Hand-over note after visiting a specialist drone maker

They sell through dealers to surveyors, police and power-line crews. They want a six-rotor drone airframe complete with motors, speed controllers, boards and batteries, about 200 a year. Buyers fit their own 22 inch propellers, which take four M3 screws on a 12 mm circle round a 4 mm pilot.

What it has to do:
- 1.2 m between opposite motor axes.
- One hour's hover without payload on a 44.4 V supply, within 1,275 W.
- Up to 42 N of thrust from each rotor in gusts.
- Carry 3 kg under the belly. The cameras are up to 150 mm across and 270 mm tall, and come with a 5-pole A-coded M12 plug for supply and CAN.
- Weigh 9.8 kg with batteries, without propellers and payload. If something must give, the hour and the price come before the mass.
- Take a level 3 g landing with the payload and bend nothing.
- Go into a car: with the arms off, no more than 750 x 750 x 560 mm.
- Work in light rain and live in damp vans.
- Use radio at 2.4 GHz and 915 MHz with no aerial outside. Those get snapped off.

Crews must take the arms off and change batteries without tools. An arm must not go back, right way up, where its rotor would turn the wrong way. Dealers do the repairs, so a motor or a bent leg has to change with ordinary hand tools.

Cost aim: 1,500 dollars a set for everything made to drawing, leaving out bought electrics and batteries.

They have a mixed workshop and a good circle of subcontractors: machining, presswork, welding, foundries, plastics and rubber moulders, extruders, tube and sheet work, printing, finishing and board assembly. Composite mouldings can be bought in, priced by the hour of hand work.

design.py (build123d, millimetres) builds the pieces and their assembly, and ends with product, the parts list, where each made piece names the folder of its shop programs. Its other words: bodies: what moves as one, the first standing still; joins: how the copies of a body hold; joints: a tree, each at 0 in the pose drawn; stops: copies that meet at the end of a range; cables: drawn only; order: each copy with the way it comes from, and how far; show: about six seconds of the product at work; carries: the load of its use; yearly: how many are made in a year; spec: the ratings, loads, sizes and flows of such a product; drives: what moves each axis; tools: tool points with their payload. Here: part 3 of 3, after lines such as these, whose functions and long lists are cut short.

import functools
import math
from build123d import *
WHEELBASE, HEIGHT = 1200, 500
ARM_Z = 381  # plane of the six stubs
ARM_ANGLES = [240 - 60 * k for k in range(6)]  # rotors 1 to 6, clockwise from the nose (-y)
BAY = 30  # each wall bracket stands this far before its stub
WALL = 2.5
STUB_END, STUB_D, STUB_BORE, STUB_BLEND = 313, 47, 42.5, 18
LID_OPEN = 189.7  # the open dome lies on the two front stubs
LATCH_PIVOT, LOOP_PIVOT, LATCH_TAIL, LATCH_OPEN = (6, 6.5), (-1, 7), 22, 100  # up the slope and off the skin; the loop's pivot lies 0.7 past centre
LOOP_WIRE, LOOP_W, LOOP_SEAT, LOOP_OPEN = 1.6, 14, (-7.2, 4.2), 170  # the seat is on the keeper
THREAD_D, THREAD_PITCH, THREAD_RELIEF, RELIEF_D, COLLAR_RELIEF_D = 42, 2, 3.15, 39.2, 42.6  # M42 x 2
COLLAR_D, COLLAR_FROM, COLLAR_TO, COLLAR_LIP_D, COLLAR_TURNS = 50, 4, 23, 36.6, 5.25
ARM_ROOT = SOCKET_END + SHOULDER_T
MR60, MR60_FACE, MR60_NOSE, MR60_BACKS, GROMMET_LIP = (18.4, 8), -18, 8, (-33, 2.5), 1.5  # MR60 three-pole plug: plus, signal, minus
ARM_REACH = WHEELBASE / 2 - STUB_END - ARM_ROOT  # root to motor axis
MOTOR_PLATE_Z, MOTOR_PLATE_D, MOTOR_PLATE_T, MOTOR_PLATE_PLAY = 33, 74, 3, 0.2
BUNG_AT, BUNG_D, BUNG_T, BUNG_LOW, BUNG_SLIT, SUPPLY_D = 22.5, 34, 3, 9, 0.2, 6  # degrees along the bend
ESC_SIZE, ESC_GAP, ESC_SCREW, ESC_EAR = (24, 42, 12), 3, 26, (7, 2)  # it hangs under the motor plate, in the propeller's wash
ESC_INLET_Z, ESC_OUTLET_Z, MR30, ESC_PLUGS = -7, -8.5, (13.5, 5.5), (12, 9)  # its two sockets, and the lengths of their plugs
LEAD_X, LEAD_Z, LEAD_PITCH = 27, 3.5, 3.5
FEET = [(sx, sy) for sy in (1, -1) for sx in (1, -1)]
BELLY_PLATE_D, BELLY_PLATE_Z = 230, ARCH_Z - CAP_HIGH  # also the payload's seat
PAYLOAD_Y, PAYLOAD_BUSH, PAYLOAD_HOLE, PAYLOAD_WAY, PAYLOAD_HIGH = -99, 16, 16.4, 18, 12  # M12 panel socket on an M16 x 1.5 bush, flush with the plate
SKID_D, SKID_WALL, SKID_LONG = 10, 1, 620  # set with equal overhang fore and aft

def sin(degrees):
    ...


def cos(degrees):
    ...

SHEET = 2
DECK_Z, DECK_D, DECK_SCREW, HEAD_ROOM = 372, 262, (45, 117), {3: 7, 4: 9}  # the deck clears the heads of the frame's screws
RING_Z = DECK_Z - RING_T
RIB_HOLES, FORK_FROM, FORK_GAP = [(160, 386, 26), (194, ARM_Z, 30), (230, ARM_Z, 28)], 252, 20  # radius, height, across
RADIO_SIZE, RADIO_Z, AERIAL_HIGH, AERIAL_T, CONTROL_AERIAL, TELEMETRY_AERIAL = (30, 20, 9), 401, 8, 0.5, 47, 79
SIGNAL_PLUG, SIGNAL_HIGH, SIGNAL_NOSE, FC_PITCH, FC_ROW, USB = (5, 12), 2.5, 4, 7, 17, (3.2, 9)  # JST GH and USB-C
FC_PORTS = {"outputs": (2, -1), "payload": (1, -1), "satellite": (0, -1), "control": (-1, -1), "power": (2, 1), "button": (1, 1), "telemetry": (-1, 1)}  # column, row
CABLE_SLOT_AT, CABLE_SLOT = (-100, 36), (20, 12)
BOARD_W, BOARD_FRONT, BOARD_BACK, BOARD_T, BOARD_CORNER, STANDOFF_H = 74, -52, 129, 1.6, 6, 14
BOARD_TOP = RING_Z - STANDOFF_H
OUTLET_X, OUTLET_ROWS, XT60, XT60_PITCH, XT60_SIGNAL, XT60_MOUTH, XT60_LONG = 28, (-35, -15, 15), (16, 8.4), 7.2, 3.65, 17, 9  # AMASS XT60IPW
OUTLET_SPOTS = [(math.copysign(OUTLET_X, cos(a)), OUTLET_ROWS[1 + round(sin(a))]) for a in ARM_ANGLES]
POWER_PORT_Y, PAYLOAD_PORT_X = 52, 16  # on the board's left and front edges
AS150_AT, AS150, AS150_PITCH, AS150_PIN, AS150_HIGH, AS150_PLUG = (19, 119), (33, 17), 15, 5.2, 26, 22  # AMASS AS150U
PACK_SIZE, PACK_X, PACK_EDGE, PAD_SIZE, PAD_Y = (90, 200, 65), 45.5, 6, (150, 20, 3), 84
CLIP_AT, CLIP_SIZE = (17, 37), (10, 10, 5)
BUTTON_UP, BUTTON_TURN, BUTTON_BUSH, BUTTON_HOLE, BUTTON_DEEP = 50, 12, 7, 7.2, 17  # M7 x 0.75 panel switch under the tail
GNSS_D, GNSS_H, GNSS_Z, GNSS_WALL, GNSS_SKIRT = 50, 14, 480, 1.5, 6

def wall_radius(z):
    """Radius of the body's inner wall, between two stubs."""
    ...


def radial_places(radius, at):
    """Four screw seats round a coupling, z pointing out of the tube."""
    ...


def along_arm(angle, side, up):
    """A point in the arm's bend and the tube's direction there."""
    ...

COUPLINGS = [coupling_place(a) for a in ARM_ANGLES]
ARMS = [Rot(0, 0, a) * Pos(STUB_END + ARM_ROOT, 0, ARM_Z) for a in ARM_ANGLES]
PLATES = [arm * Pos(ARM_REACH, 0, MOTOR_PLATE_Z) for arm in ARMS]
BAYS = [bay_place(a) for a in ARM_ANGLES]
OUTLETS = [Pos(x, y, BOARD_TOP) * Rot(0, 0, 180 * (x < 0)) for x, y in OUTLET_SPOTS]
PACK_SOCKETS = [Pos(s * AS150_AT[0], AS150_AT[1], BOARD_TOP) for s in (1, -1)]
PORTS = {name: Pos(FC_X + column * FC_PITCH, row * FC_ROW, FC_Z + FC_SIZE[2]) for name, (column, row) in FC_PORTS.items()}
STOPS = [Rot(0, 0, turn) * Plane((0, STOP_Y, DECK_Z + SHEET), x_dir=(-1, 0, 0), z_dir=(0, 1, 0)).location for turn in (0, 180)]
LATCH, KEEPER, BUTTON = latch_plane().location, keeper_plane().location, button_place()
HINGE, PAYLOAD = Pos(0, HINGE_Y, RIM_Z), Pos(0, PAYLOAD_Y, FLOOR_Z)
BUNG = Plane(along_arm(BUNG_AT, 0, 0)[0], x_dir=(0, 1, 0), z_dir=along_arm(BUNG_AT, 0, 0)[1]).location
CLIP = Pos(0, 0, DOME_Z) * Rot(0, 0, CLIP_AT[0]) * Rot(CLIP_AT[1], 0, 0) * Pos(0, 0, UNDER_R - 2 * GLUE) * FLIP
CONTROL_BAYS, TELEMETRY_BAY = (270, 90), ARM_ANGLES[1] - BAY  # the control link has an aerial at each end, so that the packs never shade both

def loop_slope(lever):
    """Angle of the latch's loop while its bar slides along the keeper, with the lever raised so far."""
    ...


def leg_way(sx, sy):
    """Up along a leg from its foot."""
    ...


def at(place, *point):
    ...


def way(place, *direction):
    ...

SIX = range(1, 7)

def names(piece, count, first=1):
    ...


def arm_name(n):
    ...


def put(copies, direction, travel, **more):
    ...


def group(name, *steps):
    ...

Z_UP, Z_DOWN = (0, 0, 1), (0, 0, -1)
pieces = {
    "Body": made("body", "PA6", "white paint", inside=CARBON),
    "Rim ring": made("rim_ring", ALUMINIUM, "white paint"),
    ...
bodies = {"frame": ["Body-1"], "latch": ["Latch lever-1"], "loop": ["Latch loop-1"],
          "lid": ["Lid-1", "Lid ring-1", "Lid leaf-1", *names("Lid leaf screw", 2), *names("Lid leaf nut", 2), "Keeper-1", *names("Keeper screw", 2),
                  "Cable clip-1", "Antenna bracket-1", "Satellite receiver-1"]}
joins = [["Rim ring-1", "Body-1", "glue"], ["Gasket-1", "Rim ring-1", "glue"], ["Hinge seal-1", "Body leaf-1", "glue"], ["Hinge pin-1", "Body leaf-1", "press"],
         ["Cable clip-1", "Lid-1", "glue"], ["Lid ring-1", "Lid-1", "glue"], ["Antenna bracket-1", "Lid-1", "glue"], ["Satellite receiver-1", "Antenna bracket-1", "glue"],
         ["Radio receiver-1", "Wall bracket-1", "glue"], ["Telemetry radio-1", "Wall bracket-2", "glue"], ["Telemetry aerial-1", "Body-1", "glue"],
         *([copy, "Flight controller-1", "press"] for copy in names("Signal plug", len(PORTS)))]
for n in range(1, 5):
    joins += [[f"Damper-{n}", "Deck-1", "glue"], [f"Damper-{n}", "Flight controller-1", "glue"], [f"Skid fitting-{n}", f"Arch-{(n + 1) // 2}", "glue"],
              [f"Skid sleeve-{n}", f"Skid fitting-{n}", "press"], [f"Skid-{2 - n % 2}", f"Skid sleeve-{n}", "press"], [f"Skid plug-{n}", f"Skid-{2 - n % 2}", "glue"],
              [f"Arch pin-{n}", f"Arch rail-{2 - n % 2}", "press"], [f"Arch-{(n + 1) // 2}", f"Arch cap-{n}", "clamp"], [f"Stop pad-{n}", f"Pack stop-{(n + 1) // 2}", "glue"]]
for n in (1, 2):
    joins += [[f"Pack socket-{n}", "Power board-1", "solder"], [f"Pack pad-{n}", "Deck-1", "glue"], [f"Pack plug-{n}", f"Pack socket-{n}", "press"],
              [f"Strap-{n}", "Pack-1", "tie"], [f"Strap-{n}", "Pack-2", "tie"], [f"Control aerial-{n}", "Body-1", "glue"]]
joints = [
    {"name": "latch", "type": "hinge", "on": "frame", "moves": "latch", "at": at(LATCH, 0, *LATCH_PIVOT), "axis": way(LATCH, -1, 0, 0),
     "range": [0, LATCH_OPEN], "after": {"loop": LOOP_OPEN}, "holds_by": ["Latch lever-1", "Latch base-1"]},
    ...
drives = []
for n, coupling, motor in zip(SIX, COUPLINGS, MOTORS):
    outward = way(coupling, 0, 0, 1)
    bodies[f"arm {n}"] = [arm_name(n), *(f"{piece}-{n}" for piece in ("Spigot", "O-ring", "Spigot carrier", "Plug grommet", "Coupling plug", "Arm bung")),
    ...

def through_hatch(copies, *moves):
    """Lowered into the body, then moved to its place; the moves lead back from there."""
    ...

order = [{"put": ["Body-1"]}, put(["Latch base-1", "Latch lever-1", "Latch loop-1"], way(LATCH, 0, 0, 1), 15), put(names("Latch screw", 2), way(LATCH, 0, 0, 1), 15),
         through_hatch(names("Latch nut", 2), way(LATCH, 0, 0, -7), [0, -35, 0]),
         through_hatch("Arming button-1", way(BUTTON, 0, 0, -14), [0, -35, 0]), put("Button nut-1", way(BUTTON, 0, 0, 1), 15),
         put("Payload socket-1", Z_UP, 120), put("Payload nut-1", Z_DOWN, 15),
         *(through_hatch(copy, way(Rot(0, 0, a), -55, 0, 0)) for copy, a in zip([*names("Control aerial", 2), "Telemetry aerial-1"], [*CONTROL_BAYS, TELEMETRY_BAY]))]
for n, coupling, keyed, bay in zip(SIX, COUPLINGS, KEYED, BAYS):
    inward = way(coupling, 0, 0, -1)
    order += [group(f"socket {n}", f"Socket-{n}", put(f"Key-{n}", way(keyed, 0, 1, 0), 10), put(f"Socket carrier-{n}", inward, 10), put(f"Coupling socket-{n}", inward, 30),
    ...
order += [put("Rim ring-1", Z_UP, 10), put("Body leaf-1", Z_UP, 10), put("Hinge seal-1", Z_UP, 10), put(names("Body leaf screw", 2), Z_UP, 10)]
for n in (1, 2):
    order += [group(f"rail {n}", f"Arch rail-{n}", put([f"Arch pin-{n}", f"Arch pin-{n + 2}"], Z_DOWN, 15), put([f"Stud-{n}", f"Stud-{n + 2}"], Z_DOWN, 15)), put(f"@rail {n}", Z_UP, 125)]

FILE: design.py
order += [
    group("board", "Power board-1", put(names("Outlet", 6), Z_UP, 10), put(names("Pack socket", 2), Z_UP, 10), put(names("Standoff", 4), Z_UP, 10), put(names("Board screw", 4), Z_DOWN, 10)),
    group("ring", "Support ring-1", put("@board", Z_DOWN, 20), put(names("Standoff screw", 4), Z_UP, 10)),
    put("@ring", Z_UP, 90), put(names("Rib screw", 6), Z_UP, 70), put(names("Rail screw", 4), Z_UP, 70),
    *(through_hatch(f"Outlet plug-{n}", way(place, 9, 0, 0)) for n, place in zip(SIX, OUTLETS)),
    put(names("Arch", 2), Z_DOWN, 40), put(names("Arch cap", 4), Z_DOWN, 30), put(names("Cap screw", 4), Z_DOWN, 25),
    put("Belly plate-1", Z_DOWN, 25), put(names("Stud washer", 4), Z_DOWN, 25), put(names("Stud nut", 4), Z_DOWN, 25),
    *(put(f"Skid fitting-{n}", -leg_way(*foot), 25) for n, foot in enumerate(FEET, 1)),
    put(names("Skid sleeve", 2), (0, 1, 0), 30), put(names("Skid sleeve", 2, 3), (0, -1, 0), 30), put(names("Skid", 2), (0, -1, 0), SKID_LONG),
    put(names("Skid plug", 2), (0, 1, 0), 15), put(names("Skid plug", 2, 3), (0, -1, 0), 15),
    # The straps are threaded on the bench, and stay in the deck
    group("deck", "Deck-1", put(names("Grommet", 2), Z_UP, 10), put(names("Damper", 4), Z_UP, 10), put("Flight controller-1", Z_UP, 10),
          put(names("Pack pad", 2), Z_UP, 10), put(names("Pack", 2), Z_UP, 10), {"put": names("Strap", 2), "in_place": "threaded"}),
    put("@deck", Z_UP, 70),
]
for n, stop_place in enumerate(STOPS, 1):
    order += [group(f"stop {n}", f"Pack stop-{n}", put(names("Stop pad", 2, 2 * n - 1), way(stop_place, 0, 0, -1), 10)), put(f"@stop {n}", Z_UP, 75)]
order += [put(names("Deck screw", 4), Z_UP, 70), through_hatch("Radio receiver-1", way(BAYS[0], 0, 0, -9)), through_hatch("Telemetry radio-1", way(BAYS[1], 0, 0, -9)),
          put(names("Signal plug", len(PORTS)), Z_UP, 60)]
for n, coupling, arm_place in zip(SIX, COUPLINGS, ARMS):
    outward, inward = way(coupling, 0, 0, 1), way(coupling, 0, 0, -1)
    motor = [f"Motor stator-{n}", f"Motor winding-{n}", *names("Motor bearing", 2, 2 * n - 1), f"Motor rotor-{n}"]
    # The arm's lead comes with both its plugs; the controller's plug goes through the spigot and down the arm
    order += [
        group(f"carrier {n}", f"Spigot carrier-{n}", put(f"Plug grommet-{n}", inward, 10), put(f"Coupling plug-{n}", inward, 20)),
        group(f"drive {n}", f"Motor plate-{n}", put(motor, Z_UP, 10), put(names("Motor screw", 4, 4 * n - 3), Z_DOWN, 15),
              put(f"Speed controller-{n}", Z_DOWN, 10), put(names("Controller screw", 2, 2 * n - 1), Z_DOWN, 15), put(f"Phase plug-{n}", outward, 15)),
        group(f"arm {n}", f"Spigot-{n}", put(f"O-ring-{n}", inward, 40), put(f"@carrier {n}", inward, 25), put(f"Collar-{n}", outward, 55), put(arm_name(n), outward, 40),
              *[put(f"Arm screw-{4 * n - 3 + k}", way(coupling * seat, 0, 0, 1), 10) for k, seat in enumerate(radial_places(0, 0))],
              {"put": [f"Arm bung-{n}"], "path": [way(arm_place * BUNG, 0, 0, 25), way(arm_place, 25, 0, 12), [0, 0, 45]]},
              put(f"@drive {n}", Z_UP, 60), put(names("Plate screw", 4, 4 * n - 3), Z_DOWN, 25),
              {"put": [f"Controller plug-{n}"], "path": [way(arm_place, -8.5, 0, 0), [0, 0, -25]]}),
        put(f"@arm {n}", outward, 50),
    ]
order += [
    put(names("Pack plug", 2), Z_UP, 70), put("Gasket-1", Z_UP, 30),
    group("lid ring", "Lid ring-1", put("Lid leaf-1", Z_DOWN, 10), put(names("Lid leaf screw", 2), Z_DOWN, 10), put(names("Lid leaf nut", 2), Z_UP, 10)),
    group("lid", "Lid-1", put("Keeper-1", way(KEEPER, 0, 0, 1), 10), put(names("Keeper screw", 2), way(KEEPER, 0, 0, -1), 10), put("@lid ring", Z_DOWN, 20),
          put("Antenna bracket-1", Z_DOWN, 80), put("Satellite receiver-1", Z_DOWN, 80), put("Cable clip-1", Z_DOWN, 40)),
    put("@lid", Z_UP, 30, aside={"Latch loop-1": way(LATCH, 0, -20, 20)}), put("Hinge pin-1", (1, 0, 0), 35),
]

# ---------------------------------------------------------------- cables
# Rails:
#   44.4 V, 29 A in hover and 90 A at most: two protected 22.2 V 35 Ah packs -> 8 mm2 leads -> AS150U anti-spark plugs (140 A peak) -> J7, J8, in series on the power board -> shunt.
#     The packs' boards cut the discharge only on a short circuit, well above 90 A and slowly enough for a 25 A fuse to blow first, and never on a low cell.
#   44.4 V, 15 A at most, six times: 25 A fuses F2 to F7 -> outlets J1 to J6 -> XT60I plug -> lead in the stub -> MR60 pair in the coupling -> lead in the arm -> speed controller in the cup.
#     Each controller is set to draw no more than 15 A: that is 42 N of thrust and 1.1 N m, with 20 A in the motor's phases. The leads have two 1.5 mm2 cores and one for the signal.
#   44.4 V, 2 A: fuse F8 -> J11 -> a pair to the payload's socket (IEC 61076-2-101: 1 screen, 2 plus, 3 minus, 4 CAN high, 5 CAN low).
#   5 V, 1.5 A: 2 A fuse F1 -> regulator on the power board, J9 -> six-core lead with the volt and amp signals -> flight controller, which feeds the receivers, the radio and the button.
# Motor n: speed controller n -> MR30 plug -> its three 1.5 mm2 phase wires. It has no brake or encoder: the controller reads the back EMF.
# Speed controller n: output n of the flight controller -> eight-core lead -> J10 -> signal pin of outlet n -> third core of the arm's lead.
# Satellite receiver with compass, the payload's CAN bus: one sheathed lead of several cores each to the flight controller; the first loops over the lid's hinge.
# Radio receiver, telemetry radio: plus, minus and data from the flight controller. Each aerial has a coaxial lead.
# Stop: the arming button and the radio's motor cut go to the output processor, which takes the signal from all six controllers even if the main one hangs; either pack plug breaks the 44.4 V rail.
WORLD = Location()
RED, DARK, YELLOW, GREY = "red silicone", "black silicone", "yellow silicone", "grey plastic"


def spot(body, place, point, direction):
    return [body, at(place, *point), way(place, *direction)]


def course(place, *through, body="frame"):
    """Points and directions in the coordinates of place."""
    return [spot(body, place, point, direction) for point, direction in through]


def cable(d, finish, *courses):
    return {"d": d, "finish": finish, "through": [point for part in courses for point in part]}


def shifted(points, side):
    """The same course, so far along x."""
    return [[body, [x + side, y, z], direction] for body, (x, y, z), direction in points]


def bend(centre, radius, start, toward, degrees):
    """An arc that leaves its centre's side start, heading along toward."""
    turns = [degrees * k / round(degrees / 45) for k in range(round(degrees / 45) + 1)]
    start, toward = Vector(start), Vector(toward)
    return [(tuple(Vector(centre) + (start * cos(a) + toward * sin(a)) * radius), tuple(toward * cos(a) - start * sin(a))) for a in turns]


X_WAY, Y_WAY, BACK, FRONT = (1, 0, 0), (0, 1, 0), (-1, 0, 0), (0, -1, 0)
PLUG_Z, PORT_Z, UNDER_RING, SUPPLY_BEND = BOARD_TOP + XT60[1] / 2, BOARD_TOP + 2.3, RING_Z - 4.5, 3 * SUPPLY_D
OUTLET_END, INLET_Z, PHASE_BEND = OUTLET_X + XT60_MOUTH + XT60_LONG, MOTOR_PLATE_Z + ESC_INLET_Z, (MOTOR_PLATE_T + LEAD_Z - ESC_OUTLET_Z) / 2
cables = []
for n, angle, (x, y), arm_place, plate in zip(SIX, ARM_ANGLES, OUTLET_SPOTS, ARMS, PLATES):
    sx, sy = math.copysign(1, x), round(sin(angle))
    side = -sx * (sy or 1)  # of the rib
    start = bend((sx * OUTLET_END, y + sy * SUPPLY_BEND, PLUG_Z), SUPPLY_BEND, (0, -sy, 0), (sx, 0, 0), 90) if sy else [((sx * OUTLET_END, y, PLUG_Z), (sx, 0, 0))]
    cables.append(cable(SUPPLY_D, DARK, course(WORLD, *start), course(
        Rot(0, 0, angle), ((DECK_D / 2, 8 * side, PLUG_Z), X_WAY), ((200, 6 * side, ARM_Z - 2), (1, 0, 0.1)), ((FORK_FROM, 5 * side, ARM_Z), X_WAY), ((STUB_END + MR60_BACKS[0], 0, ARM_Z), X_WAY))))
    cables.append(cable(SUPPLY_D, DARK, course(
        arm_place, ((MR60_BACKS[1] - ARM_ROOT, 0, 0), X_WAY), along_arm(0, 0, 0), along_arm(BUNG_AT / 2, 0, -BUNG_LOW / 2), along_arm(BUNG_AT, 0, -BUNG_LOW),
        ((ARM_REACH - 52, 0, INLET_Z + 0.5), X_WAY), ((ARM_REACH - ESC_SIZE[0] / 2 - ESC_PLUGS[0], 0, INLET_Z), X_WAY), body=f"arm {n}")))
    for k, finish in ((1, RED), (0, YELLOW), (-1, DARK)):
        cables.append(cable(2.4, finish, course(plate, *bend((LEAD_X, k * LEAD_PITCH, ESC_OUTLET_Z + PHASE_BEND), PHASE_BEND, Z_UP, X_WAY, 180),
                                                ((ESC_SIZE[0] / 2 + ESC_PLUGS[1], k * LEAD_PITCH, ESC_OUTLET_Z), BACK), body=f"arm {n}")))

PACK_BEND = AS150_AT[1] - PACK_SIZE[1] / 2
for place in PACK_SOCKETS:
    for pole, finish in ((1, RED), (-1, DARK)):
        x, top = pole * AS150_PITCH / 2, AS150_HIGH + AS150_PLUG
        cables.append(cable(6.2, finish, course(place, *bend((x, -PACK_BEND, top + 4), PACK_BEND, Z_UP, Y_WAY, 90), ((x, 0, top), Z_DOWN))))


def from_port(name, degrees=90):
    """Up out of a plug of the flight controller, and over its nearer end."""
    row, radius = FC_PORTS[name][1], (CABLE_SLOT_AT[1] - FC_ROW) / 2
    return course(PORTS[name], *bend((0, row * radius, SIGNAL_HIGH), radius, (0, -row, 0), Z_UP, degrees))


def under_deck(name, heading):
    """On through a grommet, and away under the support ring."""
    x, y, _ = PORTS[name].position
    radius, heading = DECK_Z - UNDER_RING, Vector(heading).normalized()
    return from_port(name, 180) + course(WORLD, *bend(Vector(x, math.copysign(CABLE_SLOT_AT[1], y), DECK_Z) + heading * radius, radius, -heading, Z_DOWN, 90))


def to_payload(x, heading):
    return course(PAYLOAD * Pos(x, 0, PAYLOAD_HIGH), *bend(Vector(heading) * -10, 10, Z_UP, heading, 90))


cables += [
    cable(2.4, GREY, under_deck("power", X_WAY), course(WORLD, ((-66, 44, UNDER_RING), (1, 0.5, 0)), ((-BOARD_W / 2, POWER_PORT_Y, PORT_Z), X_WAY))),
    cable(2.4, GREY, under_deck("outputs", X_WAY), course(WORLD, ((-62, -48, UNDER_RING), (1, -0.6, 0)), *bend((-10, BOARD_FRONT, PORT_Z), 10, FRONT, X_WAY, 90))),
    cable(2, GREY, under_deck("payload", (0.6, -0.8, 0)), course(WORLD, ((-64, -76, UNDER_RING), (0.8, -0.6, 0))), to_payload(-2.5, X_WAY)),
    cable(3, DARK, course(WORLD, ((PAYLOAD_PORT_X, BOARD_FRONT, PORT_Z + 1), FRONT)), to_payload(2.5, FRONT)),
]
to_button = under_deck("button", (0.6, 0.8, 0)) + course(WORLD, ((-62, 74, UNDER_RING), (0.8, 0.6, 0)), ((-41, 112, UNDER_RING - 1), Y_WAY), ((-40, 128, UNDER_RING), (0.2, 1, 0)))
for side, finish in ((1, RED), (-1, DARK)):
    cables.append(cable(1.2, finish, shifted(to_button, side), course(BUTTON, ((-2 * side, 0, -WALL - BUTTON_DEEP), (0, 1, 1)))))
RADIO_MID, COAX_R, COAX_Z = -RADIO_SIZE[2] / 2, *RIB_HOLES[0][:2]
for name, bay, end in (("control", BAYS[0], -1), ("telemetry", BAYS[1], 1)):
    for side, finish in ((1.4, RED), (0, YELLOW), (-1.4, DARK)):
        cables.append(cable(1.2, finish, shifted(from_port(name), side), course(bay, ((end * RADIO_SIZE[0] / 2, 0, RADIO_MID - side), (-end, 0, 0)))))
for bay, angle, x, last in ((BAYS[0], ARM_ANGLES[0] - BAY, 4, CONTROL_BAYS[0]), (BAYS[0], ARM_ANGLES[0] - BAY, -4, CONTROL_BAYS[1]), (BAYS[1], TELEMETRY_BAY, 0, TELEMETRY_BAY)):
    sense = 1 if last > angle else -1
    ribs = [course(Rot(0, 0, a), ((COAX_R, 0, COAX_Z + 4), (0, sense, 0))) for a in range(angle + sense * BAY, last, sense * 2 * BAY)]
    cables.append(cable(1.2, DARK, course(bay, *bend((x, -RADIO_SIZE[1] / 2, RADIO_MID + 7), 7, Z_DOWN, FRONT, 90)), *ribs,
                        course(Rot(0, 0, last), ((wall_radius(ARM_Z) - AERIAL_T - 0.8, 0, ARM_Z), (0.1, sense, 0) if ribs else X_WAY))))
bight = [((22, -124, 418), (-0.45, 0, -0.9)), ((3, -126, 396), BACK), ((-12, -125, 402), (-0.8, 0, 0.6)), ((-32, -121, 408), (-1, 0.25, 0)), ((-94, -98, 404), (-0.6, 0.8, 0))]  # slack for the open lid
cables.append(cable(2.6, DARK, course(Rot(0, 0, CLIP_AT[0]), ((0, -GNSS_D / 2, GNSS_Z + 5), FRONT), body="lid"), course(CLIP, ((0, 0, CLIP_SIZE[2] / 2), Y_WAY), body="lid"), course(WORLD, *bight),
                    [[body, point, [-v for v in direction]] for body, point, direction in from_port("satellite")[::-1]]))

UNHOOK = 55  # the lever has slackened the loop enough for it to swing off the keeper
UNHOOKED = {"latch": UNHOOK, "loop": round(UNHOOK + loop_slope(UNHOOK) - loop_slope(0), 1)}
product = {
    "name": "Six-rotor airframe, 1.2 m wheelbase",
    "yearly": 200,
    "pieces": pieces,
    "bodies": bodies,
    "joins": joins,
    "joints": joints,
    "stops": [{"joint": "lid", "at": LID_OPEN, "between": ["Lid-1", "Body-1"]}, {"joint": "latch", "at": LATCH_OPEN, "between": ["Latch lever-1", "Latch base-1"]}],
    "drives": drives,
    "tools": [{"on": "Belly plate-1", "at": [0, 0, BELLY_PLATE_Z - SHEET], "payload_kg": 3}],  # it lies against the plate, and hangs from the ends of the four studs
    "cables": cables,
    "order": order,
    "carries": [{"on": ["Belly plate-1"], "newtons": 30}, {"on": names("Arch rail", 2), "newtons": 310}],  # the payload; a landing at 3 g with it, less the weight
    # With 0.3 kg of propellers it hovers on 1275 W; 85% of the packs' 1554 Wh lasts 62 minutes
    "spec": {"size": [1287, 1126, HEIGHT], "grams": 9800, "volts": 44.4, "watts": 1275, "run_hours": 1,
             "loads": [{"on": "Motor plate-1", "newtons": 42, "way": [0, 0, 1]}]},
    "show": [
        {"move": UNHOOKED, "seconds": 0.3},
        {"move": {"latch": LATCH_OPEN, "loop": LOOP_OPEN, **{f"collar {n}": 360 * COLLAR_TURNS for n in SIX}}, "seconds": 0.6},
        {"move": {"lid": LID_OPEN, **{f"arm {n}": THREAD_PITCH * COLLAR_TURNS for n in SIX}}, "seconds": 1.1},
        {"move": {"lid": 0, **{f"arm {n}": 0 for n in SIX}}, "seconds": 1.1},
        {"move": {**UNHOOKED, **{f"collar {n}": 0 for n in SIX}}, "seconds": 0.6},
        {"move": {"latch": 0, "loop": 0}, "seconds": 0.3},
        {"move": {f"rotor {n}": 1800 for n in SIX}, "seconds": 2.6, "steady": True},
    ],
}
